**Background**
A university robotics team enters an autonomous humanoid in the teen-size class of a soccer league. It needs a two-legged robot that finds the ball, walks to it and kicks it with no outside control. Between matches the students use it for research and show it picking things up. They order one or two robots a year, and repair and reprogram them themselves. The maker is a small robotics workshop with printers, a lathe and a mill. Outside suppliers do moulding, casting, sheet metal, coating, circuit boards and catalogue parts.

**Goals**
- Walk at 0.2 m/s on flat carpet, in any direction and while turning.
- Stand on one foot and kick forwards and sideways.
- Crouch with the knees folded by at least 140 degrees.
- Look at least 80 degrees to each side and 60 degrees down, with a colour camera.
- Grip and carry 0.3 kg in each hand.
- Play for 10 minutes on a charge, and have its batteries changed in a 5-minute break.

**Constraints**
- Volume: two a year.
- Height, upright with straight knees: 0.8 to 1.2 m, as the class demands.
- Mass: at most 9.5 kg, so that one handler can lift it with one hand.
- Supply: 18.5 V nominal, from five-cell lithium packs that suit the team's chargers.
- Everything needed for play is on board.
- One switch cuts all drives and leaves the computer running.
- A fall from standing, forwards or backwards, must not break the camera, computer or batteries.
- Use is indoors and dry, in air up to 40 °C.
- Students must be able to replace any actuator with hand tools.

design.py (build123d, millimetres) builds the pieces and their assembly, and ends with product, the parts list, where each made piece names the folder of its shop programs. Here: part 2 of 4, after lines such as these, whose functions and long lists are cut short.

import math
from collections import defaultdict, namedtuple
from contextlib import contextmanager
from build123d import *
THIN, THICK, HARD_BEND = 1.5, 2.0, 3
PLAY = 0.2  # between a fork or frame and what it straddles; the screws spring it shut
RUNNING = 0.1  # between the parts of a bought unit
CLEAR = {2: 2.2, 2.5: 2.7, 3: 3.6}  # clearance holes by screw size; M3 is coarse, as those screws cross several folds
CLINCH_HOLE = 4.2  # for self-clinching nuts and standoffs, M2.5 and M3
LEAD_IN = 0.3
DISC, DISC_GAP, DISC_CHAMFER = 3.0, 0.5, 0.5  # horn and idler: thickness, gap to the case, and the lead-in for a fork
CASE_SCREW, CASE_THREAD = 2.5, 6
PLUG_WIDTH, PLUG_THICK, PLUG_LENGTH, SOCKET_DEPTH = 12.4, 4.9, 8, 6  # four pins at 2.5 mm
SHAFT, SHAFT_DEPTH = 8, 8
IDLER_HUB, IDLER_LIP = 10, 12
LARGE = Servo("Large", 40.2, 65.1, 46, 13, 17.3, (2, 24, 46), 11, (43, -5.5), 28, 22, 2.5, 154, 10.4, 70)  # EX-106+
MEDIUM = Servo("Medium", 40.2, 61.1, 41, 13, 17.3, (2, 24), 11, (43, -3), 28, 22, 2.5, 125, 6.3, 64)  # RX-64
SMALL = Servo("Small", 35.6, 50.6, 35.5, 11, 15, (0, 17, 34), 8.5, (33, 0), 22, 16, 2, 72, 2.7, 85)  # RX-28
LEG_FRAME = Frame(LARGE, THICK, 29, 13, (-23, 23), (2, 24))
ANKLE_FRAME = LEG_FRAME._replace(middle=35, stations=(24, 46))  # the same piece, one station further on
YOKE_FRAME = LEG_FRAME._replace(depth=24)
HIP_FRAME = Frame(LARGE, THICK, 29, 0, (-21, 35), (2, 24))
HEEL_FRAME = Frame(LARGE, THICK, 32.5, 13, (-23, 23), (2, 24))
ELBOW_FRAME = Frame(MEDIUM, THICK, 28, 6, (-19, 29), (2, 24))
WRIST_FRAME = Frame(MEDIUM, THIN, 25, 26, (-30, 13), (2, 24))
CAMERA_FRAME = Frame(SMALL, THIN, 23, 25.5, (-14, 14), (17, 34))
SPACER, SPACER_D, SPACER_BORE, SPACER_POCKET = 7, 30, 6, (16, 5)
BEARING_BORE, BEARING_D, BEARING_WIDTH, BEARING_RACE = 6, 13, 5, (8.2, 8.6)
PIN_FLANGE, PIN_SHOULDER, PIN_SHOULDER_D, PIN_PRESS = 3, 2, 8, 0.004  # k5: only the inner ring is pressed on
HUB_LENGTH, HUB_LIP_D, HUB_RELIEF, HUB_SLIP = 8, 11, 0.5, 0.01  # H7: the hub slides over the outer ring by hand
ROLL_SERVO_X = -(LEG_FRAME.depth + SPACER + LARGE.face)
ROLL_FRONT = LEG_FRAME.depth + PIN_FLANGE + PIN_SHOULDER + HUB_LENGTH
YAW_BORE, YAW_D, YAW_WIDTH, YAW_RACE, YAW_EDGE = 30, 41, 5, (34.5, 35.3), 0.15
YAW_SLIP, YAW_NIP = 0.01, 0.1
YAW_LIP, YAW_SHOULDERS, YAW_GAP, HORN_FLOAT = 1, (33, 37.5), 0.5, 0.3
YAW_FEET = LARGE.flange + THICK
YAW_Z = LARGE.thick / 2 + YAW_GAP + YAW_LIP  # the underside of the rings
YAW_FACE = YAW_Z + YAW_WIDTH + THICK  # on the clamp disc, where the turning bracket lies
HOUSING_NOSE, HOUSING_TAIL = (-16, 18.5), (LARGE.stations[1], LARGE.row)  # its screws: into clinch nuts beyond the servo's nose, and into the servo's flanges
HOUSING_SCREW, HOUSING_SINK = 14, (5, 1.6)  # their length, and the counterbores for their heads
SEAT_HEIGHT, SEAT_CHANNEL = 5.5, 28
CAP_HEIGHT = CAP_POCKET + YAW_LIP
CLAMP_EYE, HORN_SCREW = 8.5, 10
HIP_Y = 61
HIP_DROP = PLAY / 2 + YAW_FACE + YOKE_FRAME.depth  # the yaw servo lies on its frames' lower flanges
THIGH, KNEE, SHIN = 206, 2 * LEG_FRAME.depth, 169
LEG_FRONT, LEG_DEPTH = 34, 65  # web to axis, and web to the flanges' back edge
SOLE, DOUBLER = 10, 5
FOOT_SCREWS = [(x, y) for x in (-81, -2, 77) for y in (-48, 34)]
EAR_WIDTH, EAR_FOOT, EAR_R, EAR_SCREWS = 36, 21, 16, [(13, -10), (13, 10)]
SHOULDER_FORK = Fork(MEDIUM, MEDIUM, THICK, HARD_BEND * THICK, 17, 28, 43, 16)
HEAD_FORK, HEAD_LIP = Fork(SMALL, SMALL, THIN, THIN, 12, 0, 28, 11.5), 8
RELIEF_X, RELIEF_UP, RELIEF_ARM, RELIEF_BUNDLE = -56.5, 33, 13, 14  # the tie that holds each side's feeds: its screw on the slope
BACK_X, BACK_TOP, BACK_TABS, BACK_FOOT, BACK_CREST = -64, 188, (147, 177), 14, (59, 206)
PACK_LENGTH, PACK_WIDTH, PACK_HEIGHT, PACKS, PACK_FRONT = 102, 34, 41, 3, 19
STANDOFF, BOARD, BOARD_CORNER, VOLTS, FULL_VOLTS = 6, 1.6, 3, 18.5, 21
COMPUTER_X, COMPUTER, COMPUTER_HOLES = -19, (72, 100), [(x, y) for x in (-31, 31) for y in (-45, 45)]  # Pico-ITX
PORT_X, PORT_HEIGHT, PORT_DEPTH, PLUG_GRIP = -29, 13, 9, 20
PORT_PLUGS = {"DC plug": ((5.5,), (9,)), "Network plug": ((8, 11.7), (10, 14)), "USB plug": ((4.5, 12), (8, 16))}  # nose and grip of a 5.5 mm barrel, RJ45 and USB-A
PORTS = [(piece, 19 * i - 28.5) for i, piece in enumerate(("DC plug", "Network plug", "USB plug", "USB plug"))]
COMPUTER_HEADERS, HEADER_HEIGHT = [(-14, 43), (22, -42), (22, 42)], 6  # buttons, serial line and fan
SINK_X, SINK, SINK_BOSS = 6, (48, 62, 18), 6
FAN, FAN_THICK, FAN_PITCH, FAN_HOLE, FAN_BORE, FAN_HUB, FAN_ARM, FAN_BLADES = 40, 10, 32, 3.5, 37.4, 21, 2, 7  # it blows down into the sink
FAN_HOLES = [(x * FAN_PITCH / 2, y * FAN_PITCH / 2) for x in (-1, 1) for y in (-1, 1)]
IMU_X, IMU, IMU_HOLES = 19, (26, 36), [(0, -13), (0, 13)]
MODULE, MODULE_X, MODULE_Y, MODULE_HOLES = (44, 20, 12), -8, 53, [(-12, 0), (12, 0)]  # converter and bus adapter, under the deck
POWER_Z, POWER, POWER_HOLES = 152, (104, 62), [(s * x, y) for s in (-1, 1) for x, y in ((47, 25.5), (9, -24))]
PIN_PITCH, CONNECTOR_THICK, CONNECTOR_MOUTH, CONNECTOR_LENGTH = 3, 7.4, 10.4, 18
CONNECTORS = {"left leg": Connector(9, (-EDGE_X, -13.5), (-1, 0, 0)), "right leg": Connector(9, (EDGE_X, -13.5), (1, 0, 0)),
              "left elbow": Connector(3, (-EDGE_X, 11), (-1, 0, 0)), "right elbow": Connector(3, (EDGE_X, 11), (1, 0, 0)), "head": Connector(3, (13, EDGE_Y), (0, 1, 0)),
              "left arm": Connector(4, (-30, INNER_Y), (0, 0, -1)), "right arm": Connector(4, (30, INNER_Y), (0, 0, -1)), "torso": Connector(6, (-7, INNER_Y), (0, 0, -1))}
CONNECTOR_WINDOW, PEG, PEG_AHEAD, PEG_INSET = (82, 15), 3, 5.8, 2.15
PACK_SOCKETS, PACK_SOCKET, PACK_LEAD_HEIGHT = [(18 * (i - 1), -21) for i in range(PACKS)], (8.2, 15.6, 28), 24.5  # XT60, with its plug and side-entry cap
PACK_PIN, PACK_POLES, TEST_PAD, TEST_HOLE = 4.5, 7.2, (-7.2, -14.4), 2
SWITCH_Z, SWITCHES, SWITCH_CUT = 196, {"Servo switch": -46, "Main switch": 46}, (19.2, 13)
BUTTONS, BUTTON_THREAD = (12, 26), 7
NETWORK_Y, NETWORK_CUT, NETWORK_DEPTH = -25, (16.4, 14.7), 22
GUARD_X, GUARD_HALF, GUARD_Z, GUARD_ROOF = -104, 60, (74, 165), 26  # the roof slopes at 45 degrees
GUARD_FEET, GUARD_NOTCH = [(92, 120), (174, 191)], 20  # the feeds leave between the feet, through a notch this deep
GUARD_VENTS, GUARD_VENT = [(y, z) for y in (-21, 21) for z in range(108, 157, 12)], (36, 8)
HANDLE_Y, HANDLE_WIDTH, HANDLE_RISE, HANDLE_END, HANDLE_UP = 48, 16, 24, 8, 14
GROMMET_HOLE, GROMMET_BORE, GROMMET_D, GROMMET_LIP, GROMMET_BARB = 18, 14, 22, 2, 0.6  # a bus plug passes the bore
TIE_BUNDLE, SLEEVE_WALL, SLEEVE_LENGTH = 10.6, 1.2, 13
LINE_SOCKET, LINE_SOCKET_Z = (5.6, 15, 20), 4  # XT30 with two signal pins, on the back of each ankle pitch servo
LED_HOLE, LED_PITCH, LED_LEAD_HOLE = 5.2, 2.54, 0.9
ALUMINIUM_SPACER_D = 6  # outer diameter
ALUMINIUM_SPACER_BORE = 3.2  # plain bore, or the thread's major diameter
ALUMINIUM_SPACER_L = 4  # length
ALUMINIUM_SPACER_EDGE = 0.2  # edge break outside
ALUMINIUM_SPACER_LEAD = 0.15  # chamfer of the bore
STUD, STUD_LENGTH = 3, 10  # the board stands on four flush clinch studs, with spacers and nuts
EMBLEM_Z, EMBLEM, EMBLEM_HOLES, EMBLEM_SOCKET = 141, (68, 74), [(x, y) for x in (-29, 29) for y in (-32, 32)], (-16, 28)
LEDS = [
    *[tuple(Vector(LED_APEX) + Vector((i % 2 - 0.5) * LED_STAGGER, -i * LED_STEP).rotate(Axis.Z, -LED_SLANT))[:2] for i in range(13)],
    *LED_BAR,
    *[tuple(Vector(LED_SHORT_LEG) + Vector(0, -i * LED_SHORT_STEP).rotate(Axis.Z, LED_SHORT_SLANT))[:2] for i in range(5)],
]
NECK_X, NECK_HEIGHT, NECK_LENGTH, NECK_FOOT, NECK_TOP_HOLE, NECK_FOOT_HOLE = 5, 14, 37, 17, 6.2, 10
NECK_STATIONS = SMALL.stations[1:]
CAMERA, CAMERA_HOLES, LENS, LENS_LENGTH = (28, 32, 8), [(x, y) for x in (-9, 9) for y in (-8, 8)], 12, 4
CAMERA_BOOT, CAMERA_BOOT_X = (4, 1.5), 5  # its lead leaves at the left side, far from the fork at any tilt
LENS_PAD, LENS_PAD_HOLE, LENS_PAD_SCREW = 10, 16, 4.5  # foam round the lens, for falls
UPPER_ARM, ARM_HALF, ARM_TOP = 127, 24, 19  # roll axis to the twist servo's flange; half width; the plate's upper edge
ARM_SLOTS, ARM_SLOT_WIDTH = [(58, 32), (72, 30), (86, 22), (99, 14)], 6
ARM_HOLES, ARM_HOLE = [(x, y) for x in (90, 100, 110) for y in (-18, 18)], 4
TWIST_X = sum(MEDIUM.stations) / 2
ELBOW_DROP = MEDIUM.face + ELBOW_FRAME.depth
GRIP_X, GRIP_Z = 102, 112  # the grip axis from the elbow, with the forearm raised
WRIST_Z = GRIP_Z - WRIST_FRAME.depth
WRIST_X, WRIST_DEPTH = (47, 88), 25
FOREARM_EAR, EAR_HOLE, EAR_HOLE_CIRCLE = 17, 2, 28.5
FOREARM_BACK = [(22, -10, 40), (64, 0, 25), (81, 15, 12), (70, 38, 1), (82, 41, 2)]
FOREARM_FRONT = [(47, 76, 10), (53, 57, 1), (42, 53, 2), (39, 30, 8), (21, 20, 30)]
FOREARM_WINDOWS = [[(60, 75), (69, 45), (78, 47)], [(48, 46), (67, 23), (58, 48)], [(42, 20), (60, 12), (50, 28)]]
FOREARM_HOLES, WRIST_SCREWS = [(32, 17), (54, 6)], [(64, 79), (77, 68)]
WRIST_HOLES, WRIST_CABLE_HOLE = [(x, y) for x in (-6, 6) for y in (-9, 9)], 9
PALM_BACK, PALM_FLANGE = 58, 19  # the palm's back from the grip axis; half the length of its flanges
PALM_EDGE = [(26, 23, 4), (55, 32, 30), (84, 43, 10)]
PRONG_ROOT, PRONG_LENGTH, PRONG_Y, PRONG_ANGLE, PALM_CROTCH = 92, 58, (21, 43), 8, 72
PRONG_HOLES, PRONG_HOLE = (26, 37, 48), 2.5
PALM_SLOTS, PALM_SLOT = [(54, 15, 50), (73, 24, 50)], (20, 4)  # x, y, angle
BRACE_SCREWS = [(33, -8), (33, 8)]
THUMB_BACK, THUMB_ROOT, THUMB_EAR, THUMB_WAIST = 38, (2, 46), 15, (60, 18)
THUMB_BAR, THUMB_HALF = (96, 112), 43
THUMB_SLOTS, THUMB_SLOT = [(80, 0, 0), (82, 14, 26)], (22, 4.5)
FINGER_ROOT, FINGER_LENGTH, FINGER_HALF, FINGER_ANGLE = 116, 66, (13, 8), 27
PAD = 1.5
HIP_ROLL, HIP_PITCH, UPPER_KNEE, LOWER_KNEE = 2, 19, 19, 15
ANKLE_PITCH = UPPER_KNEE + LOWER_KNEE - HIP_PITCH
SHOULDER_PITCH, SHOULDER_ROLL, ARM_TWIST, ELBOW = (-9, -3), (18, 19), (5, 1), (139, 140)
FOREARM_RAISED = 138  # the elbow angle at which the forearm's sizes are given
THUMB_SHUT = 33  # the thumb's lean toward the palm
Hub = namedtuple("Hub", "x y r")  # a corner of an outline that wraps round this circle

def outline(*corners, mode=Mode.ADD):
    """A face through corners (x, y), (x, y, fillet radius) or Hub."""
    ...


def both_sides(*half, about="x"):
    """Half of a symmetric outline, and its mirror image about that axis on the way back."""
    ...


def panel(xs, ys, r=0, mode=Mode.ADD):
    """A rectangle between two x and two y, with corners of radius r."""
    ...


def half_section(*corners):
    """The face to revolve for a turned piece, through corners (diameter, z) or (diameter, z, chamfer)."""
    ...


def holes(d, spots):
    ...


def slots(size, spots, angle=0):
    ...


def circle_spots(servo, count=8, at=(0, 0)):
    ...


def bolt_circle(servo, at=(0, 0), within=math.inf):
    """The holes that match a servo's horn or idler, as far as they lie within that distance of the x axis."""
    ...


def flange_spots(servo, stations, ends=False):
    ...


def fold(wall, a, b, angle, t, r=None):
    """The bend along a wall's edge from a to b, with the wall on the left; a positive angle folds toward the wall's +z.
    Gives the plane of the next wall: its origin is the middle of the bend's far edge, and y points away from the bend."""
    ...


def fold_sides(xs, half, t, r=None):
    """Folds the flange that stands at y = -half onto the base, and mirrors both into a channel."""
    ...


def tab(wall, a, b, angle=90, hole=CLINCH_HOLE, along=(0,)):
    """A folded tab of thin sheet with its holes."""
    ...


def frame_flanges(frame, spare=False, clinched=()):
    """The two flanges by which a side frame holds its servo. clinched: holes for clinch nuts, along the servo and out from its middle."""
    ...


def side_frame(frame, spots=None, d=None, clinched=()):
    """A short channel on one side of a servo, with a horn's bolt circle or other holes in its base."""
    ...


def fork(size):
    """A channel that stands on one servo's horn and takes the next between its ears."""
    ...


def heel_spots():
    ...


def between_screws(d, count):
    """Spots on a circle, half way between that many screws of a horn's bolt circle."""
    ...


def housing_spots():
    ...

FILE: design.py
def make_back_guard():
    """A channel on four feet, with a sloping roof for the handle. Drawn lying on its back: x is up, y is the robot's right."""
    half, top, (x0, x1), (lower, upper) = GUARD_HALF - THIN, BACK_X - GUARD_X - 2 * THIN, GUARD_Z, GUARD_FEET
    side, notch = Plane.XZ.offset(half), BACK_X - GUARD_X - GUARD_NOTCH
    with BuildPart() as part:
        with BuildSketch(side):
            outline((x0, 2 * THIN), (x1, 2 * THIN), (upper[1], 2 * THIN + upper[1] - x1, 3), (upper[1], top), (upper[0], top), (upper[0], notch, 3), (lower[1], notch, 3),
                    (lower[1], top), (lower[0], top), (x0, notch, 6))
            slots((30, 16), [(lower[1] - 22, notch - 1)])
        extrude(amount=THIN)
        for a, b in GUARD_FEET:
            tab(side, (b, top), (a, top), hole=CLEAR[3])
        fold_sides(GUARD_Z, half, THIN)
        with BuildSketch():
            panel(GUARD_Z, (THIN - half, half - THIN))
            slots(GUARD_VENT, [(z, y) for y, z in GUARD_VENTS], 90)
        extrude(amount=THIN)
        roof = half - 2 * THIN
        with BuildSketch(fold(Plane.XY, (x1, -roof), (x1, roof), 45, THIN)):
            outline((-roof, 0), (roof, 0), (roof, GUARD_ROOF, 3), (-roof, GUARD_ROOF, 3))
            holes(CLINCH_HOLE, [(s * HANDLE_Y, HANDLE_UP) for s in (-1, 1)])
            slots((70, 10), [(0, HANDLE_UP)])
        extrude(amount=THIN)
    return part.part


def make_emblem_board():
    """x is the robot's left, y is up, and the LEDs stand on +z."""
    with BuildPart() as part:
        with BuildSketch():
            RectangleRounded(*EMBLEM, BOARD_CORNER)
            holes(3.2, EMBLEM_HOLES)
            holes(LED_LEAD_HOLE, [(y + s * LED_PITCH / 2, z - EMBLEM_Z) for y, z in LEDS for s in (-1, 1)])
        extrude(amount=BOARD)
    return part.part


def make_power_board():
    with BuildPart() as part:
        with BuildSketch():
            RectangleRounded(*POWER, BOARD_CORNER)
            holes(3.2, POWER_HOLES)
            holes(PACK_PIN, [(x, y + s * PACK_POLES / 2) for x, y in PACK_SOCKETS for s in (-1, 1)])
            holes(TEST_HOLE, [TEST_PAD])
            for columns, (x, y), (dx, dy, dz) in CONNECTORS.values():
                if not dz:  # the pegs of a connector that lies on the board
                    apart = (columns - 1) * PIN_PITCH / 2 - PEG_INSET if columns > 3 else 0
                    holes(PEG, {(x + dx * PEG_AHEAD + s * dy * apart, y + dy * PEG_AHEAD + s * dx * apart) for s in (-1, 1)})
        extrude(amount=BOARD)
    return part.part


# Neck and head

def make_neck_foot():
    """A Z under one flange of the pan servo; the servo lies toward +y."""
    half, spots = NECK_LENGTH / 2, [x - sum(NECK_STATIONS) / 2 for x in NECK_STATIONS]
    with BuildPart() as part:
        with BuildSketch():
            outline((-half, -NECK_FOOT, 3), (half, -NECK_FOOT, 3), (half, -2 * THIN), (-half, -2 * THIN))
            holes(CLEAR[3], [(x, -NECK_FOOT_HOLE) for x in spots])
        extrude(amount=THIN)
        web, rise = fold(Plane.XY, (half, -2 * THIN), (-half, -2 * THIN), 90, THIN), NECK_HEIGHT - 4 * THIN
        with BuildSketch(web):
            panel((-half, half), (0, rise))
        extrude(amount=THIN)
        reach = NECK_TOP_HOLE + SMALL.row - SMALL.rim - THIN
        with BuildSketch(fold(web, (half, rise), (-half, rise), -90, THIN)):
            outline((-half, 0), (half, 0), (half, reach, 2), (-half, reach, 2))
            holes(CLEAR[CASE_SCREW], [(x, NECK_TOP_HOLE - THIN) for x in spots])
        extrude(amount=THIN)
    return part.part


def make_head_fork():
    half, top = SMALL.face - 2 * THIN, HEAD_LIP - 2 * THIN
    with BuildPart() as part:
        add(fork(HEAD_FORK))
        with BuildSketch(fold(Plane.XY, (HEAD_FORK.half, -half), (HEAD_FORK.half, half), 90, THIN)):
            outline((-half, 0), (half, 0), (half, top, 1.5), (-half, top, 1.5))
        extrude(amount=THIN)
    return part.part


def make_camera_frame():
    return side_frame(CAMERA_FRAME, CAMERA_HOLES, CLEAR[2])


def make_lens_pad():
    with BuildPart() as part:
        with BuildSketch():
            RectangleRounded(*CAMERA[:2], 2)
            holes(LENS_PAD_HOLE, [(0, 0)])
            holes(LENS_PAD_SCREW, CAMERA_HOLES)
        extrude(amount=LENS_PAD)
    return part.part


# Arms and hands

def make_shoulder_fork():
    return fork(SHOULDER_FORK)


def make_upper_arm_plate():
    """x runs down the arm from the roll axis; two feet fold in onto the twist servo."""
    rim, knee, inset = MEDIUM.rim, UPPER_ARM - 2 * THICK, MEDIUM.flange - THICK
    with BuildPart() as part:
        with BuildSketch():
            outline(*both_sides((MEDIUM.end_rim, rim, 1), (ARM_TOP, rim, 2), (ARM_TOP, ARM_HALF, 3), (knee, ARM_HALF), (knee, rim), (knee - 2, rim, 1)))
            holes(CLEAR[CASE_SCREW], flange_spots(MEDIUM, MEDIUM.stations[1:], ends=True))
            for x, length in ARM_SLOTS:
                slots((length, ARM_SLOT_WIDTH), [(x, 0)], 90)
            holes(ARM_HOLE, ARM_HOLES)
        extrude(amount=THICK)
        half, middle = (ARM_HALF - rim) / 2, (ARM_HALF + rim) / 2
        for s in (-1, 1):
            with BuildSketch(fold(Plane.XY, (knee, s * middle - half), (knee, s * middle + half), 90, THICK)):
                outline((-half, 0), (half, 0), (half, inset - 0.5, 1), (-half, inset - 0.5, 1))
                holes(CLEAR[CASE_SCREW], [(s * (middle - MEDIUM.row), inset - (TWIST_X - MEDIUM.stations[0]))])
            extrude(amount=THICK)
    return part.part


def make_elbow_frame():
    return side_frame(ELBOW_FRAME)


def make_forearm_plate():
    with BuildPart() as part:
        with BuildSketch():
            outline(Hub(0, 0, FOREARM_EAR), *FOREARM_BACK, (WRIST_X[1], WRIST_Z, 1.5), (WRIST_X[0], WRIST_Z, 1.5), *FOREARM_FRONT)
            bolt_circle(MEDIUM)
            holes(EAR_HOLE, between_screws(EAR_HOLE_CIRCLE, 8))
            holes(CLEAR[2.5], FOREARM_HOLES + WRIST_SCREWS)
            for window in FOREARM_WINDOWS:
                outline(*[(*corner, 0.8) for corner in window], mode=Mode.SUBTRACT)
        extrude(amount=THIN)
    return part.part


def make_wrist_bridge():
    """Drawn lying on its top, with the forearm's x; z runs down between the forearm plates."""
    half, (x0, x1) = MEDIUM.face - THIN, WRIST_X
    with BuildPart() as part:
        with BuildSketch(Plane.XZ.offset(half)):
            outline((x0, 2 * THIN), (x1, 2 * THIN), (x1 - 4, WRIST_DEPTH, 3), (x1 - 17, WRIST_DEPTH, 3), (x0 + 15, 12, 3), (x0, 11, 2))
            holes(CLEAR[2.5], [(x, WRIST_Z - z) for x, z in WRIST_SCREWS])
        extrude(amount=THIN)
        fold_sides(WRIST_X, half, THIN)
        with BuildSketch():
            panel(WRIST_X, (THIN - half, half - THIN))
            holes(CLEAR[2.5], [(GRIP_X - WRIST_FRAME.middle + x, y) for x, y in WRIST_HOLES])
            slots((26, WRIST_CABLE_HOLE), [(GRIP_X - MEDIUM.socket[0] - 1, 0)], 90)
        extrude(amount=THIN)
    return part.part


def make_wrist_frame():
    return side_frame(WRIST_FRAME, WRIST_HOLES, CLEAR[2.5])


def make_palm_brace():
    """A side frame on top of the grip servo, whose end folds up against the palm."""
    end = PALM_BACK - THICK - 2 * THIN - WRIST_FRAME.middle
    with BuildPart() as part:
        half = frame_flanges(WRIST_FRAME)
        with BuildSketch():
            panel((WRIST_FRAME.ends[0], end), (-half, half))
            slots((30, 16), [(-8, 0)])
        extrude(amount=THIN)
        with BuildSketch(fold(Plane.XY, (end, -half), (end, half), -90, THIN)):
            outline((-half, 0), (half, 0), (half, 12, 3), (-half, 12, 3))
            holes(CLEAR[2.5], [(y, x - WRIST_FRAME.depth - THIN) for x, y in BRACE_SCREWS])
        extrude(amount=THIN)
    return part.part


def make_palm():
    """x runs toward the tips from the middle of the grip servo's tail."""
    half, root, r = MEDIUM.flange + PLAY / 2, (-PALM_FLANGE, PALM_FLANGE), HARD_BEND * THICK
    with BuildPart() as part:
        with BuildSketch(Plane.XZ.offset(half)):
            top = PALM_BACK - MEDIUM.end_rim
            outline((root[0], THICK + r), (root[1], THICK + r), (root[1], top, 2.5), (root[0], top, 2.5))
            holes(CLEAR[CASE_SCREW], [(s * MEDIUM.end_row, PALM_BACK - MEDIUM.end) for s in (-1, 1)])
        extrude(amount=THICK)
        fold(Plane.XY, (root[0], r - half), (root[1], r - half), 90, THICK, r)
        prong = (PRONG_Y[1] - PRONG_Y[0]) / 2
        with BuildSketch(fold(Plane.XY, (PRONG_ROOT, -PRONG_Y[1]), (PRONG_ROOT, -PRONG_Y[0]), PRONG_ANGLE, THICK, r)):
            outline((-prong, 0), (prong, 0), Hub(0, PRONG_LENGTH - prong, prong - 0.5))
            holes(PRONG_HOLE, [(0, y) for y in PRONG_HOLES])
        extrude(amount=THICK)
        mirror(about=Plane.XZ)
        with BuildSketch():
            outline(*both_sides((root[0], half - r), (root[1] + 3, half - r, 1), *PALM_EDGE, (PRONG_ROOT, PRONG_Y[1]), (PRONG_ROOT, PRONG_Y[0]), (PRONG_ROOT - 5, PRONG_Y[0], 4), (PALM_CROTCH, 0, 6)))
            holes(CLEAR[2.5], BRACE_SCREWS)
            for x, y, angle in PALM_SLOTS:
                for s in (-1, 1):
                    slots(PALM_SLOT, [(x, s * y)], s * angle)
        extrude(amount=THICK)
    return part.part


def make_thumb():
    """x runs toward the tip, which passes between the palm's prongs."""
    half, axis, r = MEDIUM.face + PLAY / 2, (0, THUMB_BACK), HARD_BEND * THICK
    with BuildPart() as part:
        with BuildSketch(Plane.XZ.offset(half)):
            outline((THUMB_ROOT[0], THICK + r), (THUMB_ROOT[1], THICK + r), Hub(*axis, THUMB_EAR))
            bolt_circle(MEDIUM, axis)
        extrude(amount=THICK)
        fold_sides(THUMB_ROOT, half, THICK, r)
        with BuildSketch():
            outline(*both_sides((THUMB_ROOT[0], half - r), (THUMB_ROOT[1] + 2, half - r), (*THUMB_WAIST, 20), (THUMB_BAR[0], THUMB_HALF, 6), (THUMB_BAR[1], THUMB_HALF, 4),
                                (THUMB_BAR[1], FINGER_HALF[0], 2), (FINGER_ROOT, FINGER_HALF[0])))
            for x, y, angle in THUMB_SLOTS:
                for s in (-1, 1) if y else (1,):
                    slots(THUMB_SLOT, [(x, s * y)], s * angle)
        extrude(amount=THICK)
        with BuildSketch(fold(Plane.XY, (FINGER_ROOT, -FINGER_HALF[0]), (FINGER_ROOT, FINGER_HALF[0]), FINGER_ANGLE, THICK, r)):
            outline((-FINGER_HALF[0], 0), (FINGER_HALF[0], 0), Hub(0, FINGER_LENGTH - FINGER_HALF[1], FINGER_HALF[1]))
        extrude(amount=THICK)
    return part.part


def make_thumb_pad():
    with BuildPart() as part:
        with BuildSketch():
            RectangleRounded(THUMB_BAR[1] - THUMB_BAR[0], 2 * THUMB_HALF, 4)
        extrude(amount=PAD)
    return part.part


# Bought parts

def make_servo_case(servo):
    half, slab = servo.width / 2, servo.rim - 0.3
    with BuildPart() as part:
        with BuildSketch() as body:
            outline(*both_sides((-servo.nose, half - 4), (4 - servo.nose, half), (servo.tail, half, 3)))
        extrude(amount=servo.flange, both=True)
        for z in (-13.5, 7):  # the seams between the three parts of the case
            with BuildSketch(Plane.XY.offset(z * servo.flange / LARGE.flange)):
                add(body.sketch)
                offset(amount=-0.4, mode=Mode.SUBTRACT)
            extrude(amount=0.5, mode=Mode.SUBTRACT)
        with BuildSketch():
            panel((-servo.nose, servo.end_rim - 0.3), (-slab, slab), 3)
        extrude(amount=servo.thick / 2, both=True)
        with Locations(*[(servo.tail, 0, z) for z in range(-6, 7, 3)]):  # cooling ribs
            Box(2, servo.width - 14, 1.4, mode=Mode.SUBTRACT)
        for s in (-1, 1):
            with Locations(*[(x, s * half, k * (servo.flange - 3)) for x in servo.stations for k in (-1, 1)]):  # nut pockets
                Box(5.2, 2, 2.2, mode=Mode.SUBTRACT)
            with Locations((servo.socket[0], s * half, servo.socket[1])):
                Box(PLUG_THICK, 2 * SOCKET_DEPTH, PLUG_WIDTH, mode=Mode.SUBTRACT)
            with Locations(*[(x, y, s * servo.flange) for x, y in flange_spots(servo, servo.stations, ends=True)]):
                Cylinder(CASE_SCREW / 2, 2 * CASE_THREAD, mode=Mode.SUBTRACT)
            with BuildSketch(Plane.XY.offset(s * servo.thick / 2)):  # the sunk heads of the four case screws
                with Locations(*[(x, k * (slab - 3.2)) for x in (3.2 - servo.nose, servo.end_rim - 3.5) for k in (-1, 1)]):
                    Circle(2.2)
                    if s < 0:
                        Circle(1.8, mode=Mode.SUBTRACT)
                        Rectangle(2.2, 0.6)
                        Rectangle(0.6, 2.2)
            extrude(amount=-s, mode=Mode.SUBTRACT)
        with BuildSketch(Plane.XY.offset(servo.thick / 2)):  # the recess for the label
            with Locations((servo.end_rim - 11, 0)):
                SlotOverall(18, 6, rotation=90)
        extrude(amount=-0.3, mode=Mode.SUBTRACT)
        with Locations((0, 0, servo.thick / 2)):
            Cylinder((SHAFT + RUNNING) / 2, 2 * SHAFT_DEPTH + RUNNING, mode=Mode.SUBTRACT)
        with Locations((0, 0, -servo.thick / 2)):
            Cylinder(3 / 2, 2 * CASE_THREAD, mode=Mode.SUBTRACT)
    return part.part


def make_servo_horn(servo, floating=False):
    """The output shaft with its horn and sunk centre screw, which a floating horn lacks; the horn's face is z = 0."""
    with BuildPart() as part:
        with BuildSketch():
            Circle(servo.disc / 2)
            holes(servo.screw, circle_spots(servo))
        extrude(amount=-DISC)
        chamfer(part.faces().sort_by(Axis.Z)[-1].outer_wire().edges(), DISC_CHAMFER)
        with BuildSketch():
            Circle(SHAFT / 2)
        extrude(amount=-(DISC + DISC_GAP + SHAFT_DEPTH))
        with BuildSketch():
            Circle(3.2)
            if not floating:
                Circle(2.7, mode=Mode.SUBTRACT)
                RegularPolygon(1.25, 6, major_radius=False)
        extrude(amount=-1.5, mode=Mode.SUBTRACT)
    return part.part


def make_idler_disc(servo):
    """The turning part of an idler set, with its bearing's outer ring; its face is z = 0."""
    with BuildPart() as part:
        with BuildSketch():
            Circle(servo.disc / 2)
            holes(servo.screw, circle_spots(servo))
        extrude(amount=-DISC)
        chamfer(part.faces().sort_by(Axis.Z)[-1].outer_wire().edges(), DISC_CHAMFER)
        CounterBoreHole((IDLER_HUB + RUNNING) / 2, (IDLER_LIP + RUNNING) / 2, 1 + RUNNING)
    return part.part


def make_idler_cap():
    """The fixed part of an idler set, with its bearing's inner ring; it stands on the case at z = 0."""
    top = DISC_GAP + DISC - RUNNING
    with BuildPart() as part:
        with BuildSketch():
            Circle(IDLER_HUB / 2)
        extrude(amount=top)
        with BuildSketch(Plane.XY.offset(top)):
            Circle(IDLER_LIP / 2)
        extrude(amount=RUNNING / 2 - 1)
        with Locations((0, 0, top)):
            CounterBoreHole(1.6, 3, top - THIN)
    return part.part


def make_bus_plug():
    with BuildPart() as part:
        Box(PLUG_THICK, PLUG_WIDTH, PLUG_LENGTH, align=(Align.CENTER, Align.CENTER, Align.MIN))
        with Locations((0, 0, PLUG_LENGTH)), GridLocations(0, 2.5, 1, 4):
            Box(2, 1.8, 2, mode=Mode.SUBTRACT)
        with Locations((PLUG_THICK / 2, 0, 0)):  # the key
            Box(1.2, 2, 2 * SOCKET_DEPTH, mode=Mode.SUBTRACT)
    return part.part


def make_ring(bore, outside):
    with BuildPart() as part:
        with BuildSketch():
            Circle(outside / 2)
            holes(bore, [(0, 0)])
        extrude(amount=BEARING_WIDTH)
    return part.part


def make_yaw_ring(bore, outside):  # the rollers are left out
    with BuildPart() as part:
        with BuildSketch(Plane.XZ):
            half_section((bore, 0, YAW_EDGE), (outside, 0, YAW_EDGE), (outside, YAW_WIDTH, YAW_EDGE), (bore, YAW_WIDTH, YAW_EDGE))
        revolve(axis=Axis.Z)
    return part.part


def make_cap_screw(length):
    """ISO 4762, M2."""
    with BuildPart() as part:
        Cylinder(1, length, align=(Align.CENTER, Align.CENTER, Align.MAX))
        Cylinder(1.9, 2, align=(Align.CENTER, Align.CENTER, Align.MIN))
        with BuildSketch(Plane.XY.offset(2)):
            RegularPolygon(0.75, 6, major_radius=False)
        extrude(amount=-1.1, mode=Mode.SUBTRACT)
    return part.part


def make_button_screw(d, length):
    """ISO 7380."""
    dome, key = {2.5: ([(2.35, 0), (2.35, 0.2), (2.15, 0.55), (0.95, 1.4)], 1.5), 3: ([(2.85, 0), (2.85, 0.3), (2.3, 1.05), (1.3, 1.65)], 2)}[d]
    top = dome[-1][1]
    with BuildPart() as part:
        with BuildSketch(Plane.XZ):
            Polygon((0, -length), (d / 2, -length), (d / 2, 0), *dome, (0, top), align=None)
        revolve(axis=Axis.Z)
        with BuildSketch(Plane.XY.offset(top)):
            RegularPolygon(key / 2, 6, major_radius=False)
        extrude(amount=-1, mode=Mode.SUBTRACT)
    return part.part


def make_nut(d):
    """ISO 4032."""
    with BuildPart() as part:
        with BuildSketch():
            RegularPolygon({2: 4, 2.5: 5, 3: 5.5}[d] / 2, 6, major_radius=False)
            holes(d, [(0, 0)])
        extrude(amount=0.8 * d)
    return part.part


def make_clinch_nut(d):
    with BuildPart() as part:
        Cylinder(6.3 / 2, 1.5, align=(Align.CENTER, Align.CENTER, Align.MIN))
        Cylinder(CLINCH_HOLE / 2, 0.9, align=(Align.CENTER, Align.CENTER, Align.MAX))
        Hole(d / 2)
    return part.part


def make_standoff():  # the head that sinks into the sheet and clinches it is left off
    with BuildPart() as part:
        Cylinder(CLINCH_HOLE / 2, STANDOFF, align=(Align.CENTER, Align.CENTER, Align.MIN))
        Hole(3 / 2)
    return part.part


def make_clinch_stud():  # its flush head is left off too
    with BuildPart() as part:
        Cylinder(STUD / 2, STUD_LENGTH, align=(Align.CENTER, Align.CENTER, Align.MIN))
        chamfer(part.edges().sort_by(Axis.Z)[-1], LEAD_IN)
    return part.part


def make_aluminium_spacer_sleeve():
    with BuildPart() as sleeve:
        Cylinder(ALUMINIUM_SPACER_D / 2, ALUMINIUM_SPACER_L, align=(Align.CENTER, Align.CENTER, Align.MIN))
        chamfer(sleeve.edges().filter_by(GeomType.CIRCLE), ALUMINIUM_SPACER_EDGE)
        Cylinder(ALUMINIUM_SPACER_BORE / 2, ALUMINIUM_SPACER_L, align=(Align.CENTER, Align.CENTER, Align.MIN), mode=Mode.SUBTRACT)
        chamfer(sleeve.edges().filter_by(GeomType.CIRCLE).sort_by(SortBy.RADIUS)[:2], ALUMINIUM_SPACER_LEAD)
    return sleeve.part

def make_led():
    with BuildPart() as part:
        with BuildSketch(Plane.XZ):
            outline((0, 0), (2.9, 0), (2.9, 1), (2.5, 1), (2.5, 8.6, 2.4), (0, 8.6))
        revolve(axis=Axis.Z)
        with GridLocations(LED_PITCH, 0, 2, 1):
            Box(0.5, 0.5, 4, align=(Align.CENTER, Align.CENTER, Align.MAX))
    return part.part


def make_battery_pack():
    with BuildPart() as part:
        Box(PACK_LENGTH, PACK_WIDTH, PACK_HEIGHT, align=(Align.MAX, Align.CENTER, Align.MIN))
        fillet(part.edges(), 2.5)
    return part.part


def make_computer():
    with BuildPart() as part:
        with BuildSketch():
            RectangleRounded(*COMPUTER, 2)
            holes(3.2, COMPUTER_HOLES)
        extrude(amount=BOARD)
        with BuildSketch(Plane.XY.offset(BOARD)):  # heat sink
            with Locations((SINK_X, 0)):
                Rectangle(*SINK[:2])
        extrude(amount=SINK[2])
        with Locations((SINK_X, 0, BOARD + SINK[2])):
            with GridLocations(0, 6, 1, 10):
                Box(SINK[0], 4, 28, mode=Mode.SUBTRACT)
            with Locations(*FAN_HOLES):
                Cylinder(SINK_BOSS / 2, SINK[2], align=(Align.CENTER, Align.CENTER, Align.MAX))
                Hole(3 / 2, CASE_THREAD)
        for spots, size, height in (([(PORT_X, y) for _, y in PORTS], (14, 15), PORT_HEIGHT), (COMPUTER_HEADERS, (10, 5), HEADER_HEIGHT)):
            with BuildSketch(Plane.XY.offset(BOARD)):
                with Locations(*spots):
                    Rectangle(*size)
            extrude(amount=height)
        with BuildSketch(Plane.XY.offset(BOARD + PORT_HEIGHT)):
            for piece, y in PORTS:
                plug_section(PORT_PLUGS[piece][0], (PORT_X, y))
        extrude(amount=-PORT_DEPTH, mode=Mode.SUBTRACT)
    return part.part


def fan_outline():
    RectangleRounded(FAN, FAN, 3.4)
    holes(FAN_HOLE, FAN_HOLES)


def make_fan_frame():
    """The outlet, with the motor on its three struts, lies on z = 0."""
    with BuildPart() as part:
        with BuildSketch():
            fan_outline()
            holes(FAN_BORE, [(0, 0)])
        extrude(amount=FAN_THICK)
        with BuildSketch():
            Circle(FAN_HUB / 2)
            with PolarLocations((FAN_HUB + FAN_BORE) / 4, 3, 90):
                Rectangle((FAN_BORE - FAN_HUB) / 2 + 2, 3.8)
        extrude(amount=FAN_ARM)
    return part.part


def make_fan_rotor():
    low, high = FAN_ARM + RUNNING, FAN_THICK - 0.5
    with BuildPart() as part:
        with Locations((0, 0, (low + high) / 2)):
            Cylinder(FAN_HUB / 2, high - low)
            with PolarLocations((FAN_HUB + FAN_BORE) / 4 - 1.2, FAN_BLADES):
                Box((FAN_BORE - FAN_HUB) / 2 + 0.4, 9, 0.8, rotation=(40, 0, 0))
    return part.part


def make_fan_guard():
    """Keeps the leads above it out of the blades."""
    with BuildPart() as part:
        with BuildSketch():
            fan_outline()
            for d in (FAN_BORE, FAN_BORE - 9.5):
                holes(d, [(0, 0)])
                Circle(d / 2 - 3.75)
            holes(FAN_BORE - 19, [(0, 0)])
            with PolarLocations(0, 2, angular_range=180):
                Rectangle(FAN_BORE + 1, 1.5)
        extrude(amount=THIN)
    return part.part


def plug_section(size, at=(0, 0)):
    with Locations(at):
        if len(size) > 1:
            RectangleRounded(*size, 0.5)
        else:
            Circle(size[0] / 2)


def make_port_plug(piece):
    """The port's rim is z = 0."""
    with BuildPart() as part:
        for size, length in zip(PORT_PLUGS[piece], (-PORT_DEPTH, PLUG_GRIP)):
            with BuildSketch():
                plug_section(size)
            extrude(amount=length)
        chamfer(part.edges().group_by(Axis.Z)[0] + part.edges().group_by(Axis.Z)[-1], LEAD_IN)
    return part.part


def make_board_connector(columns):  # socket and plug are drawn as one
    """The leads leave along z, and the latch lies on +y."""
    row, on_back = (columns - 1) * PIN_PITCH, (Align.CENTER, Align.CENTER, Align.MIN)
    with BuildPart() as part:
        Box(row + 6.6, CONNECTOR_THICK, CONNECTOR_MOUTH, align=on_back)
        Box(row + 3.8, CONNECTOR_THICK - 0.6, CONNECTOR_LENGTH, align=on_back)
        with BuildSketch(Plane.YZ.shift_origin((0, CONNECTOR_THICK / 2, CONNECTOR_MOUTH))):
            outline((-0.5, -4), (2, -4), (3.4, 7), (2.2, 7), (1.4, 3), (-0.5, 3))
        extrude(amount=2, both=True)
        with Locations((0, 0, CONNECTOR_LENGTH)), GridLocations(PIN_PITCH, PIN_PITCH, columns, 2):
            Box(2.2, 2.2, 2, mode=Mode.SUBTRACT)
    return part.part


def make_pack_connector():  # socket and plug are drawn as one
    width, length, height = PACK_SOCKET
    with BuildPart() as part:
        with BuildSketch():
            outline(*both_sides((width / 2, length / 2), (width / 2, 2.6 - length / 2), (width / 2 - 2.6, -length / 2), about="y"))
        extrude(amount=16)
        with BuildSketch(Plane.XY.offset(16)):
            RectangleRounded(width, length, 1)
        extrude(amount=height - 16)
    return part.part


def make_line_socket():  # socket and plug are drawn as one
    with BuildPart() as part:
        Box(*LINE_SOCKET)
        with Locations((LINE_SOCKET[0] / 2, 0, LINE_SOCKET[2] / 2)):  # the plug is thinner than the socket
            Box(1.4, LINE_SOCKET[1], LINE_SOCKET[2] / 2, mode=Mode.SUBTRACT)
    return part.part


def make_inertial_unit():
    with BuildPart() as part:
        with BuildSketch():
            RectangleRounded(*IMU, 2)
            holes(3.2, IMU_HOLES)
        extrude(amount=BOARD)
        with Locations((3, 0, BOARD)), GridLocations(9, 8, 2, 2):
            Box(5, 5, 2.4)
        with Locations((2 - IMU[0] / 2, 0, BOARD)):  # serial header
            Box(2.5, 15, HEADER_HEIGHT, align=(Align.CENTER, Align.CENTER, Align.MIN))
    return part.part


def make_module(fins):
    """A small cased unit with two tapped holes underneath: the converter has fins, the bus adapter none."""
    with BuildPart() as part:
        with BuildSketch():
            RectangleRounded(*MODULE[:2], 2)
        extrude(amount=MODULE[2])
        with Locations(*MODULE_HOLES):
            Cylinder(3 / 2, 2 * CASE_THREAD, mode=Mode.SUBTRACT)
        if fins:
            with Locations((0, 0, MODULE[2])), GridLocations(5, 0, fins, 1):
                Box(2.5, MODULE[1], 6, mode=Mode.SUBTRACT)
    return part.part


def make_camera():
    with BuildPart() as part:
        with BuildSketch():
            RectangleRounded(*CAMERA[:2], 2)
            holes(CLEAR[2], CAMERA_HOLES)
        extrude(amount=CAMERA[2])
        with Locations((0, 0, CAMERA[2])):
            Cylinder(LENS / 2, LENS_LENGTH, align=(Align.CENTER, Align.CENTER, Align.MIN))
        with Locations((0, 0, CAMERA[2] + LENS_LENGTH)):
            Cylinder(LENS / 2 - 2, 2, mode=Mode.SUBTRACT)
        with BuildSketch(Plane.XZ.offset(CAMERA[1] / 2)):
            with Locations((CAMERA_BOOT_X, CAMERA[2] / 2)):
                Circle(CAMERA_BOOT[0] / 2)
        extrude(amount=CAMERA_BOOT[1])
    return part.part


def panel_body(cut, depth):
    """The rim, body and two barbs of a part that snaps into that cut-out; the panel's outer face is z = 0."""
    half = cut[0] / 2 - RUNNING
    Box(cut[0] + 1.8, cut[1] + 2, 2, align=(Align.CENTER, Align.CENTER, Align.MIN))
    Box(2 * half, cut[1] - 0.3, depth, align=(Align.CENTER, Align.CENTER, Align.MAX))
    with BuildSketch(Plane.XZ) as barbs:
        outline(*both_sides((half + 0.6, -THIN - RUNNING), (half, -6), about="y"))
    extrude(barbs.sketch, 2, both=True)


def make_rocker_switch():
    with BuildPart() as part:
        panel_body(SWITCH_CUT, 11)
        with BuildSketch(Plane.XZ):
            Polygon((-8.3, 2), (8.3, 2), (8.3, 5.1), (0, 3), (-8.3, 2.2), align=None)
        extrude(amount=5, both=True)
        with Locations((0, 0, -11)), GridLocations(7, 0, 2, 1):
            Box(0.8, 4.8, 6.1, align=(Align.CENTER, Align.CENTER, Align.MAX))
    return part.part


def make_network_socket():
    with BuildPart() as part:
        panel_body(NETWORK_CUT, NETWORK_DEPTH)
        with BuildSketch(Plane.XY.offset(2)):
            Rectangle(11.9, 8.2)  # RJ45
        extrude(amount=-14, mode=Mode.SUBTRACT)
    return part.part


def make_handle():
    """A strap whose two capped ends lie on z = 0."""
    foot, end = HANDLE_Y - HANDLE_END, HANDLE_Y + HANDLE_END
    with BuildPart() as part:
        with BuildSketch(Plane.XZ):
            outline(*both_sides((end, 0), (end, THICK), (foot + 1, THICK, 2), (foot - 14, HANDLE_RISE + THICK, 22), about="y"))
            outline(*both_sides((foot + 1, -1), (foot + 1, 0), (foot - 0.2, 0, 1), (foot - 15.1, HANDLE_RISE, 20), about="y"), mode=Mode.SUBTRACT)
        extrude(amount=HANDLE_WIDTH / 2, both=True)
        with Locations((-HANDLE_Y, 0), (HANDLE_Y, 0)):
            Hole(3.2 / 2)
    return part.part


def make_push_button():
    with BuildPart() as part:
        for d, z0, z1 in ((4, 5.5, 10.5), (BUTTON_THREAD, -THIN, 5.5), (9.5, -11.5, -THIN)):
            with BuildSketch(Plane.XY.offset(z0)):
                Circle(d / 2)
            extrude(amount=z1 - z0)
        with Locations((0, 0, -11.5)), GridLocations(4, 0, 2, 1):
            Box(2, 0.6, 5.1, align=(Align.CENTER, Align.CENTER, Align.MAX))
    return part.part


def make_grommet():
    """The wall's outer face is z = 0."""
    bore, neck, rim, tip = GROMMET_BORE / 2, GROMMET_HOLE / 2, GROMMET_D / 2, -THIN - GROMMET_LIP
    with BuildPart() as part:
        with BuildSketch(Plane.XZ):
            outline((bore, GROMMET_LIP, 0.5), (rim, GROMMET_LIP, 1), (rim, 0), (neck, 0), (neck, -THIN), (neck + GROMMET_BARB, -THIN), (neck - GROMMET_BARB, tip), (bore, tip, 0.5))
        revolve(axis=Axis.Z)
    return part.part


def make_cable_tie():
    with BuildPart() as part:
        Cylinder(TIE_BUNDLE / 2 + 1, 2.5)
        with Locations((0, TIE_BUNDLE / 2 + 2, 0)):
            Box(5, 3.6, 4.7)
        Hole(TIE_BUNDLE / 2)
    return part.part


def make_eye_tie():
    """A cable tie whose screw eye lies on z = 0; the bundle runs along x."""
    r = RELIEF_BUNDLE / 2 + 1
    with BuildPart() as part:
        with BuildSketch():
            outline((-2.3, -RELIEF_ARM), (2.3, -RELIEF_ARM), Hub(0, 0, 3.5))
            holes(3.1, [(0, 0)])
        extrude(amount=THIN)
        with BuildSketch(Plane.YZ) as loop:
            with Locations((-RELIEF_ARM, r + 0.5)):
                Circle(r)
                Circle(RELIEF_BUNDLE / 2, mode=Mode.SUBTRACT)
        extrude(loop.sketch, 1.25, both=True)
    return part.part


def make_sleeve(bore):
    with BuildPart() as part:
        Cylinder(bore / 2 + SLEEVE_WALL, SLEEVE_LENGTH)
        Hole(bore / 2)
    return part.part


def make_button_nut():
    with BuildPart() as part:
        with BuildSketch():
            RegularPolygon(5, 6, major_radius=False)
            holes(BUTTON_THREAD, [(0, 0)])
        extrude(amount=2)
    return part.part


# Putting it together. Each copy is entered once, with its link, its place and its step of the order.

X, Y, Z = Vector(1, 0, 0), Vector(0, 1, 0), Vector(0, 0, 1)
SIDES = {-1: "right", 1: "left"}
places, bodies, joins, joints, drives, tools, cables = defaultdict(list), defaultdict(list), [], [], [], [], []
benches = [[]]  # the order of assembly, and on top of it the groups that are being built aside
links, servos = {}, {}


def spot(place, point=(0, 0, 0)):
    return [round(v, 3) for v in (place * Pos(*point)).position]


def heading(place, way):
    return [round(v, 6) for v in (Rot(*place.orientation) * Pos(*way)).position]


class Link:
    """A body, with a frame whose origin lies on its joint's axis."""

    def __init__(self, name, frame):
        self.name, self.frame = name, frame
        links[name], bodies[name] = self, []

    def at(self, origin=(0, 0, 0), x=X, z=Z):
        return self.frame * Plane(origin, x_dir=x, z_dir=z).location

    def hinge(self, joint, name, origin, axis, angle, limits, drawn=0):
        """The next link, at that angle within the joint's limits; its sizes hold at the angle drawn."""
        joints.append({"name": joint, "type": "hinge", "on": self.name, "moves": name, "at": spot(self.frame, origin), "axis": heading(self.frame, axis), "range": [v - angle for v in limits]})
        return Link(name, self.frame * Pos(*origin) * Location((0, 0, 0), tuple(axis), angle - drawn))


def enter(link, piece, place):
    places[piece].append(place)
    bodies[link.name].append(name := f"{piece}-{len(places[piece])}")
    return name


def step(names, place, way, travel):
    benches[-1].append({"put": names, "from": heading(place, way), "travel": travel} if benches[-1] else {"put": names})
    return names


def fit(link, piece, place, way=Z, travel=60):
    """One copy, which comes from that way in its own coordinates."""
    return step([enter(link, piece, place)], place, way, travel)[0]


def fit_all(link, piece, face, spots, travel=15, way=Z):
    """Copies at spots on a face, all in one step."""
    return step([enter(link, piece, face * Pos(*p)) for p in spots], face, way, travel)


@contextmanager
def aside(name, place, way, travel):
    """What is put together on the bench first, and then goes in as one."""
    benches.append([])
    yield
    steps = benches.pop()
    benches[-1] += [{"group": name, "steps": steps}, {"put": ["@" + name], **({"from": heading(place, way), "travel": travel} if benches[-1] else {})}]


def under(place, depth=0):
    """The face that looks the other way, that far down; its y is turned round."""
    return place * Pos(0, 0, -depth) * Rot(180, 0, 0)


def turned(spots):
    return [(x, -y) for x, y in spots]


def screws(link, d, length, face, spots):
    return fit_all(link, f"Screw M{d}x{length}", face, spots, length + 4)


def pressed(link, piece, sheet, face, spots, way=Z):
    joins.extend([name, sheet, "press"] for name in fit_all(link, piece, face, spots, 8, way))


def glued(link, piece, to, place, way=Z, travel=10):
    joins.append([fit(link, piece, place, way, travel), to, "glue"])


def clinch_nuts(link, sheet, face, spots, d=3):
    pressed(link, f"Clinch nut M{d}", sheet, face, spots)


def disc_screws(link, servo, disc, grip, count=4):
    """Screws through that much metal into a horn, an idler or a hub. Four hold 10 N m by friction; the hardest-worked horns take eight."""
    screws(link, servo.screw, int(grip + DISC), disc * Pos(0, 0, grip), circle_spots(servo, count))


class Drive:
    """A servo with its plug and idler, between the link that holds its case and the link on its horn. socket: the side of the plug."""

    def __init__(self, servo, link, origin, body, horn, output, way, socket, idler=False, travel=70, floating=False):
        self.servo, self.link, self.output, self.seat = servo, link, output, link.at(origin, body, horn)
        self.joint = next(j["name"] for j in joints if {j["on"], j["moves"]} == {link.name, output.name})
        disc = lambda s: Plane(spot(self.seat, (0, 0, s * servo.face + HORN_FLOAT * floating)), x_dir=heading(output.frame, body), z_dir=heading(link.frame, horn * s)).location
        self.horn, self.idler, side = disc(1), disc(-1) if idler else None, self.side(socket)
        self.plug = self.seat * Plane((servo.socket[0], side * (servo.width / 2 - SOCKET_DEPTH), servo.socket[1]), x_dir=X * -side, z_dir=Y * side).location  # its y is toward the horn
        with aside(f"{self.joint} servo", link.frame, way, travel):
            self.case, shaft = step([enter(link, f"{servo.name} servo case", self.seat), enter(output, f"{'Yaw' if floating else servo.name} servo horn", self.horn)], self.seat, Z, 0)
            joins.append([fit(link, "Bus plug", self.plug, travel=12), self.case, "press"])
            if idler:
                back = under(self.seat, servo.thick / 2)
                step([enter(link, f"Idler cap {servo.disc}", back), enter(output, f"Idler disc {servo.disc}", self.idler)], back, Z, 10)
                screws(link, 3, 6, back * Pos(0, 0, THIN), [(0, 0)])
        servos[self.joint] = self
        drives.append({"joint": self.joint, "by": [self.case, shaft], "rated": round(servo.stall / 3, 1), "peak": servo.stall, "speed": servo.rpm * 6, "brake": False})

    def flange_screws(self, spots, grip, faces=(1, -1)):
        for s in faces:
            face = self.seat * Pos(0, 0, self.servo.flange + grip) if s > 0 else under(self.seat, self.servo.flange + grip)
            screws(self.link, CASE_SCREW, 6, face, spots if s > 0 else turned(spots))

    def frame_screws(self, frame, toward):
        """Holds a side frame that lies toward that way of the link."""
        self.flange_screws([(x, self.side(toward) * self.servo.row) for x in frame.stations], frame.t + PLAY / 2)

    def hip_frame_screws(self, toward):
        """The frame lies tight on the horn's side, and leaves one hole there to the bearing's housing."""
        spots = [(x, self.side(toward) * self.servo.row) for x in HIP_FRAME.stations]
        self.flange_screws(spots[:1], THICK, (1,))
        self.flange_screws(spots, THICK + PLAY, (-1,))

    def yaw_bearing(self, bracket, place):
        """The bearing and the bracket on it. The hub centres the housing on the horn before the housing's screws are tightened."""
        fixed, turning = (lambda z: self.seat * Pos(0, 0, z)), (lambda z: self.horn * Pos(0, 0, z - LARGE.face - HORN_FLOAT))
        split = YAW_FEET + SEAT_HEIGHT
        fit(self.link, "Bearing seat", fixed(split), travel=15)
        fit(self.output, "Yaw hub", turning(YAW_Z), travel=15)
        step([enter(self.link, "Yaw outer ring", fixed(YAW_Z)), enter(self.output, "Yaw inner ring", turning(YAW_Z))], self.seat, Z, 15)
        fit(self.link, "Bearing cap", under(fixed(split + YAW_NIP)), -Z, 15)
        screws(self.link, CASE_SCREW, HOUSING_SCREW, fixed(split + YAW_NIP + CAP_HEIGHT - HOUSING_SINK[1]), housing_spots())
        fit(self.output, "Clamp disc", turning(YAW_Z + YAW_WIDTH), travel=15)
        fit(self.output, bracket, place, travel=30)
        screws(self.output, LARGE.screw, HORN_SCREW, turning(YAW_FACE + THICK), circle_spots(LARGE))

    def side(self, toward):
        return 1 if Vector(heading(self.seat, Y)).dot(Vector(heading(self.link.frame, toward))) > 0 else -1

    def fork_screws(self, t):
        disc_screws(self.output, self.servo, self.horn, t + PLAY / 2, 8 if self.servo is LARGE else 4)
        disc_screws(self.output, self.servo, self.idler, t + PLAY / 2)


def frame_place(frame, link, origin, body, toward):
    """A side frame on the side of a servo that looks toward that way."""
    return link.at(Vector(origin) + body * frame.middle + toward * frame.depth, body, -toward)


def fit_frame(link, piece, place):
    """A side frame; a hip frame has a clinch nut in its lower flange, for the yaw bearing's housing."""
    if piece != "Hip frame":
        return fit(link, piece, place, travel=30)
    with aside(f"hip frame {len(places[piece]) + 1}", place, Z, 30):
        frame = fit(link, piece, place)
        nut = spot(place, (HOUSING_NOSE[0] - HIP_FRAME.middle, 0, HIP_FRAME.depth - HOUSING_NOSE[1]))
        clinch_nuts(link, frame, Plane(nut, z_dir=heading(link.frame, Z)).location * Pos(0, 0, -LARGE.flange - PLAY / 2), [(0, 0)], 2.5)


def frame_on_horn(link, piece, frame, place, spacer=0, count=4, turn=0):
    if spacer:
        fit(link, "Horn spacer", place * Pos(0, 0, -spacer), travel=20)
    fit_frame(link, piece, place)
    disc_screws(link, frame.servo, place * Pos(0, 0, -spacer) * Rot(0, 0, turn), frame.t + spacer, count)


def roll_bearing(link, piece, place, carried):
    """The front frame of a roll axis with its pin, ball bearing and hub. Gives the hub and its outer face."""
    pin, seat = under(place), PIN_FLANGE + PIN_SHOULDER
    with aside(f"{link.name} roll bearing", pin, Z, 40):
        fit_frame(link, piece, place)
        journal = fit(link, "Roll pin", pin, travel=15)
        disc_screws(link, LARGE, place, THICK)
        hub_place = Plane(spot(pin, (0, 0, seat)), x_dir=heading(carried.frame, Y), z_dir=heading(pin, Z)).location
        inner, _ = step([enter(link, "Bearing inner ring", hub_place), enter(carried, "Bearing outer ring", hub_place)], pin, Z, 15)
        hub = fit(carried, "Bearing hub", hub_place, travel=15)
    joins.append([inner, journal, "press"])
    return hub, hub_place * Pos(0, 0, HUB_LENGTH)


def hub_fastening(link, hub, face, grip):
    """The pilot and screws that hold a bearing hub behind that much metal."""
    glued(link, "Hub pilot", hub, face * Pos(0, 0, grip))  # with thread lock
    disc_screws(link, LARGE, face, grip)


def put_foot(s, ankle, foot, shin):
    """The ankle block on its foot."""
    side, top = SIDES[s], -HEEL_FRAME.depth
    level = lambda z: foot.at((0, 0, z))
    flat = lambda z, t: foot.at((0, 0, z + t * (s > 0)), X, Z * -s)  # flat pieces are turned over for the left foot
    handed = lambda spots: [(x, -s * y) for x, y in spots]
    ear_spots = [(ROLL_FRONT + x, y) for x, y in EAR_SCREWS]
    plate_z = top - THIN - DOUBLER - THIN
    doubler = fit(foot, "Doubler plate", flat(top - THIN, THIN))
    clinch_nuts(foot, doubler, level(top), handed(FOOT_SCREWS))
    clinch_nuts(foot, doubler, under(level(top), THIN), turned(handed(heel_spots())), 2.5)
    clinch_nuts(foot, doubler, under(level(top), THIN), ear_spots)
    heel = frame_place(HEEL_FRAME, foot, (ROLL_SERVO_X, 0, 0), Y * s, -Z)
    fit(foot, "Heel frame", heel, travel=30)
    screws(foot, 2.5, 6, heel * Pos(0, 0, THICK), circle_spots(LARGE, 4))
    roll = Drive(LARGE, foot, (ROLL_SERVO_X, 0, 0), Y * s, X, ankle, Z, Z)
    roll.frame_screws(HEEL_FRAME, -Z)
    frame_on_horn(ankle, "Leg frame", ANKLE_FRAME, frame_place(ANKLE_FRAME, ankle, (0, 0, 0), -Z, -X), SPACER)
    pitch = Drive(LARGE, ankle, (0, 0, 0), -Z, Y * s, shin, X, -X, idler=True, travel=130)
    pitch.frame_screws(ANKLE_FRAME, -X)
    glued(ankle, "Line socket", pitch.case, ankle.at((-(LARGE.width + LINE_SOCKET[0]) / 2, s * LARGE.socket[1], LINE_SOCKET_Z), -X), X)
    hub = roll_bearing(ankle, "Leg frame", frame_place(ANKLE_FRAME, ankle, (0, 0, 0), -Z, X), foot)
    pitch.frame_screws(ANKLE_FRAME, X)
    fit(foot, "Ankle ear", foot.at((ROLL_FRONT, 0, top)))
    hub_fastening(foot, *hub, THICK)
    screws(foot, 3, 6, level(top + THICK), ear_spots)
    fit(foot, "Doubler frame", flat(plate_z + THIN, DOUBLER), Z * s, 20)
    plate = fit(foot, f"{side.title()} foot plate", level(plate_z), -Z, 40)
    screws(foot, 3, 10, under(level(plate_z)), turned(handed(FOOT_SCREWS)))
    glued(foot, "Sole", plate, flat(plate_z - SOLE, SOLE), Z * s, 20)
    return pitch


def put_leg(s, pelvis):
    side = SIDES[s]
    hip = pelvis.hinge(f"{side} hip roll", f"{side} hip", (0, s * HIP_Y, 0), X * s, HIP_ROLL, (-15, 45))
    yoke = hip.hinge(f"{side} hip yaw", f"{side} hip yoke", (0, 0, -HIP_DROP), Z * s, 0, (-45, 45))
    hip_axis = (YOKE_FRAME.middle, 0, 0)
    thigh = yoke.hinge(f"{side} hip pitch", f"{side} thigh", hip_axis, -Y, HIP_PITCH, (-30, 100))
    knee = thigh.hinge(f"{side} upper knee", f"{side} knee", (0, 0, -THIGH), Y, UPPER_KNEE, (0, 80))
    shin = knee.hinge(f"{side} lower knee", f"{side} shin", (0, 0, -KNEE), Y, LOWER_KNEE, (0, 80))
    ankle = shin.hinge(f"{side} ankle pitch", f"{side} ankle", (0, 0, -SHIN), -Y, ANKLE_PITCH, (-60, 60))
    foot = ankle.hinge(f"{side} ankle roll", f"{side} foot", (0, 0, -ANKLE_FRAME.middle), X * s, -HIP_ROLL, (-30, 30))
    with aside(f"{side} leg", pelvis.frame, -Z, 100):
        roll = Drive(LARGE, pelvis, (ROLL_SERVO_X, s * HIP_Y, 0), Z, X, hip, Z, Y * -s)
        frame_on_horn(hip, "Hip frame", HIP_FRAME, frame_place(HIP_FRAME, hip, (0, 0, 0), Y * s, -X), SPACER, count=8)
        yaw = Drive(LARGE, hip, (0, 0, -PLAY / 2), Y * s, -Z, yoke, X, X * -s, floating=True)
        yaw.hip_frame_screws(-X)
        hub = roll_bearing(hip, "Hip frame", frame_place(HIP_FRAME, hip, (0, 0, 0), Y * s, X), pelvis)
        yaw.hip_frame_screws(X)
        yaw.yaw_bearing("Yoke frame", frame_place(YOKE_FRAME, yoke, hip_axis, -X, Z))
        pitch = Drive(LARGE, yoke, hip_axis, -X, Y * s, thigh, -Z, -Z, idler=True)  # its plug looks down between the thigh's flanges, away from all that the yaw turns past
        pitch.frame_screws(YOKE_FRAME, Z)
        fit(thigh, "Thigh", thigh.at((LEG_FRONT, 0, 0), -Z, -X), X)
        pitch.fork_screws(THIN)
        with aside(f"{side} knee block", knee.frame, -Z, 60):
            upper_frame = frame_place(LEG_FRAME, knee, (0, 0, 0), X, -Z)
            fit(knee, "Leg frame", upper_frame)
            fit(knee, "Leg frame", under(upper_frame), travel=20)
            screws(knee, 2.5, 6, upper_frame * Pos(0, 0, THICK), circle_spots(LARGE, 4))
            fit_all(knee, "Nut M2.5", under(upper_frame, THICK), circle_spots(LARGE, 4))
            upper = Drive(LARGE, knee, (0, 0, 0), X, Y * -s, thigh, Z, Z, idler=True)
            upper.frame_screws(LEG_FRAME, -Z)
            lower = Drive(LARGE, knee, (0, 0, -KNEE), X, Y * s, shin, -Z, -Z, idler=True)
            lower.frame_screws(LEG_FRAME, Z)
            for drive, z in ((upper, 0), (lower, -KNEE)):
                glued(knee, "Knee pad", drive.case, knee.at((LARGE.tail, 0, z), Z, X))
        upper.fork_screws(THIN)
        fit(shin, "Shin", shin.at((LEG_FRONT, 0, 0), -Z, -X), X)
        lower.fork_screws(THIN)
        with aside(f"{side} foot", ankle.frame, -Z, 60):
            ankle_pitch = put_foot(s, ankle, foot, shin)
        ankle_pitch.fork_screws(THIN)
    roll.flange_screws(flange_spots(LARGE, LARGE.stations[:2], ends=True), THICK, faces=(-1,))
    hub_fastening(pelvis, *hub, THICK + PLAY / 2)


def put_hand(forearm, thumb):
    axis = Vector(GRIP_X, 0, GRIP_Z)
    bridge = forearm.at((0, 0, WRIST_Z), X, -Z)
    fit(forearm, "Wrist bridge", bridge)
    wrist = frame_place(WRIST_FRAME, forearm, axis, -X, -Z)
    fit(forearm, "Wrist frame", wrist, travel=20)
    screws(forearm, 2.5, 6, wrist * Pos(0, 0, THIN), WRIST_HOLES)
    fit_all(forearm, "Nut M2.5", under(wrist, THIN), WRIST_HOLES)
    grip = Drive(MEDIUM, forearm, axis, -X, -Y, thumb, Z, -Z, idler=True)
    grip.frame_screws(WRIST_FRAME, -Z)
    with aside(f"{forearm.name} palm", forearm.frame, -X, 70):
        palm = forearm.at(axis - X * PALM_BACK, Z, X)
        fit(forearm, "Palm", palm)
        fit(forearm, "Palm brace", frame_place(WRIST_FRAME, forearm, axis, -X, Z), -X, 20)
        screws(forearm, 2.5, 6, under(palm), BRACE_SCREWS)
        fit_all(forearm, "Nut M2.5", palm * Pos(0, 0, THICK + THIN), BRACE_SCREWS)
    grip.frame_screws(WRIST_FRAME, Z)
    grip.flange_screws(flange_spots(MEDIUM, (), ends=True), THICK + PLAY / 2)
    back = thumb.at((THUMB_BACK, 0, 0), Z, -X)
    with aside(thumb.name, back, -Z, 120):
        plate = fit(thumb, "Thumb", back)
        for face in (back * Pos(0, 0, THICK), under(back)):
            glued(thumb, "Thumb pad", plate, face * Pos(sum(THUMB_BAR) / 2, 0, 0))
    grip.fork_screws(THICK)


def put_arm(s, shoulder, pitch):
    side, k = SIDES[s], s > 0
    roll_axis = (0, s * SHOULDER_FORK.height, -SHOULDER_FORK.offset)
    arm = shoulder.hinge(f"{side} shoulder roll", f"{side} upper arm", roll_axis, X * s, SHOULDER_ROLL[k], (0, 100))
    twist_axis = Vector(TWIST_X, 0, -UPPER_ARM - MEDIUM.flange)
    elbow = arm.hinge(f"{side} arm twist", f"{side} elbow block", twist_axis - Z * ELBOW_DROP, Z * s, ARM_TWIST[k], (-90, 90))
    elbow_axis = (ELBOW_FRAME.middle, 0, 0)
    forearm = elbow.hinge(f"{side} elbow", f"{side} forearm", elbow_axis, -Y, ELBOW[k], (0, 145), drawn=FOREARM_RAISED)
    thumb = forearm.hinge(f"{side} grip", f"{side} thumb", (GRIP_X, 0, GRIP_Z), Y, -THUMB_SHUT, (-THUMB_SHUT - 2, 85))
    tools.append({"on": f"Palm-{k + 1}", "at": spot(forearm.frame, (GRIP_X - PALM_BACK + 15, 0, GRIP_Z + PRONG_ROOT)), "payload_kg": 0.3})
    fit(shoulder, "Shoulder fork", shoulder.at((0, 0, 0), -Z, Y * s), travel=30)
    disc_screws(shoulder, MEDIUM, pitch.horn, THICK)
    with aside(f"{side} arm", shoulder.frame, Y * s, 80):
        twist = Drive(MEDIUM, arm, twist_axis, -X, -Z, elbow, Z, Y * s)
        for f in (-1, 1):
            fit(arm, "Upper arm plate", arm.at((f * (MEDIUM.flange + THICK), 0, 0), -Z, X * -f), -X, 20)
        twist.flange_screws(flange_spots(MEDIUM, MEDIUM.stations), THICK, faces=(-1,))
        roll = Drive(MEDIUM, arm, (0, 0, 0), -Z, X, shoulder, Z, Y * -s, idler=True)
        roll.flange_screws(flange_spots(MEDIUM, MEDIUM.stations[1:], ends=True), THICK)
        frame_on_horn(elbow, "Elbow frame", ELBOW_FRAME, frame_place(ELBOW_FRAME, elbow, elbow_axis, -X, Z), turn=45)
        bend = Drive(MEDIUM, elbow, elbow_axis, -X, Y * s, forearm, -Z, Z, idler=True)
        bend.frame_screws(ELBOW_FRAME, Z)
        plates = {f: forearm.at((0, f * MEDIUM.face + THIN * (f > 0), 0), X, -Y) for f in (-1, 1)}
        for f, disc in ((s, bend.horn), (-s, bend.idler)):
            fit(forearm, "Forearm plate", plates[f], Z * -f, 20)
            disc_screws(forearm, MEDIUM, disc, THIN)
        with aside(f"{side} hand", forearm.frame, X + Z, 80):
            put_hand(forearm, thumb)
        for f in (-1, 1):
            outside = forearm.at((0, f * (MEDIUM.face + THIN), 0), X, Y * f)
            spots = WRIST_SCREWS if f < 0 else turned(WRIST_SCREWS)
            screws(forearm, 2.5, 6, outside, spots)
            nuts = fit_all(forearm, "Nut M2.5", under(outside, 2 * THIN), turned(spots))
            benches[-1][-1] = {"put": nuts, "path": [heading(outside, -Z * 10), heading(forearm.frame, X * 50)]}  # in from the front, between the plates
    roll.fork_screws(THICK)
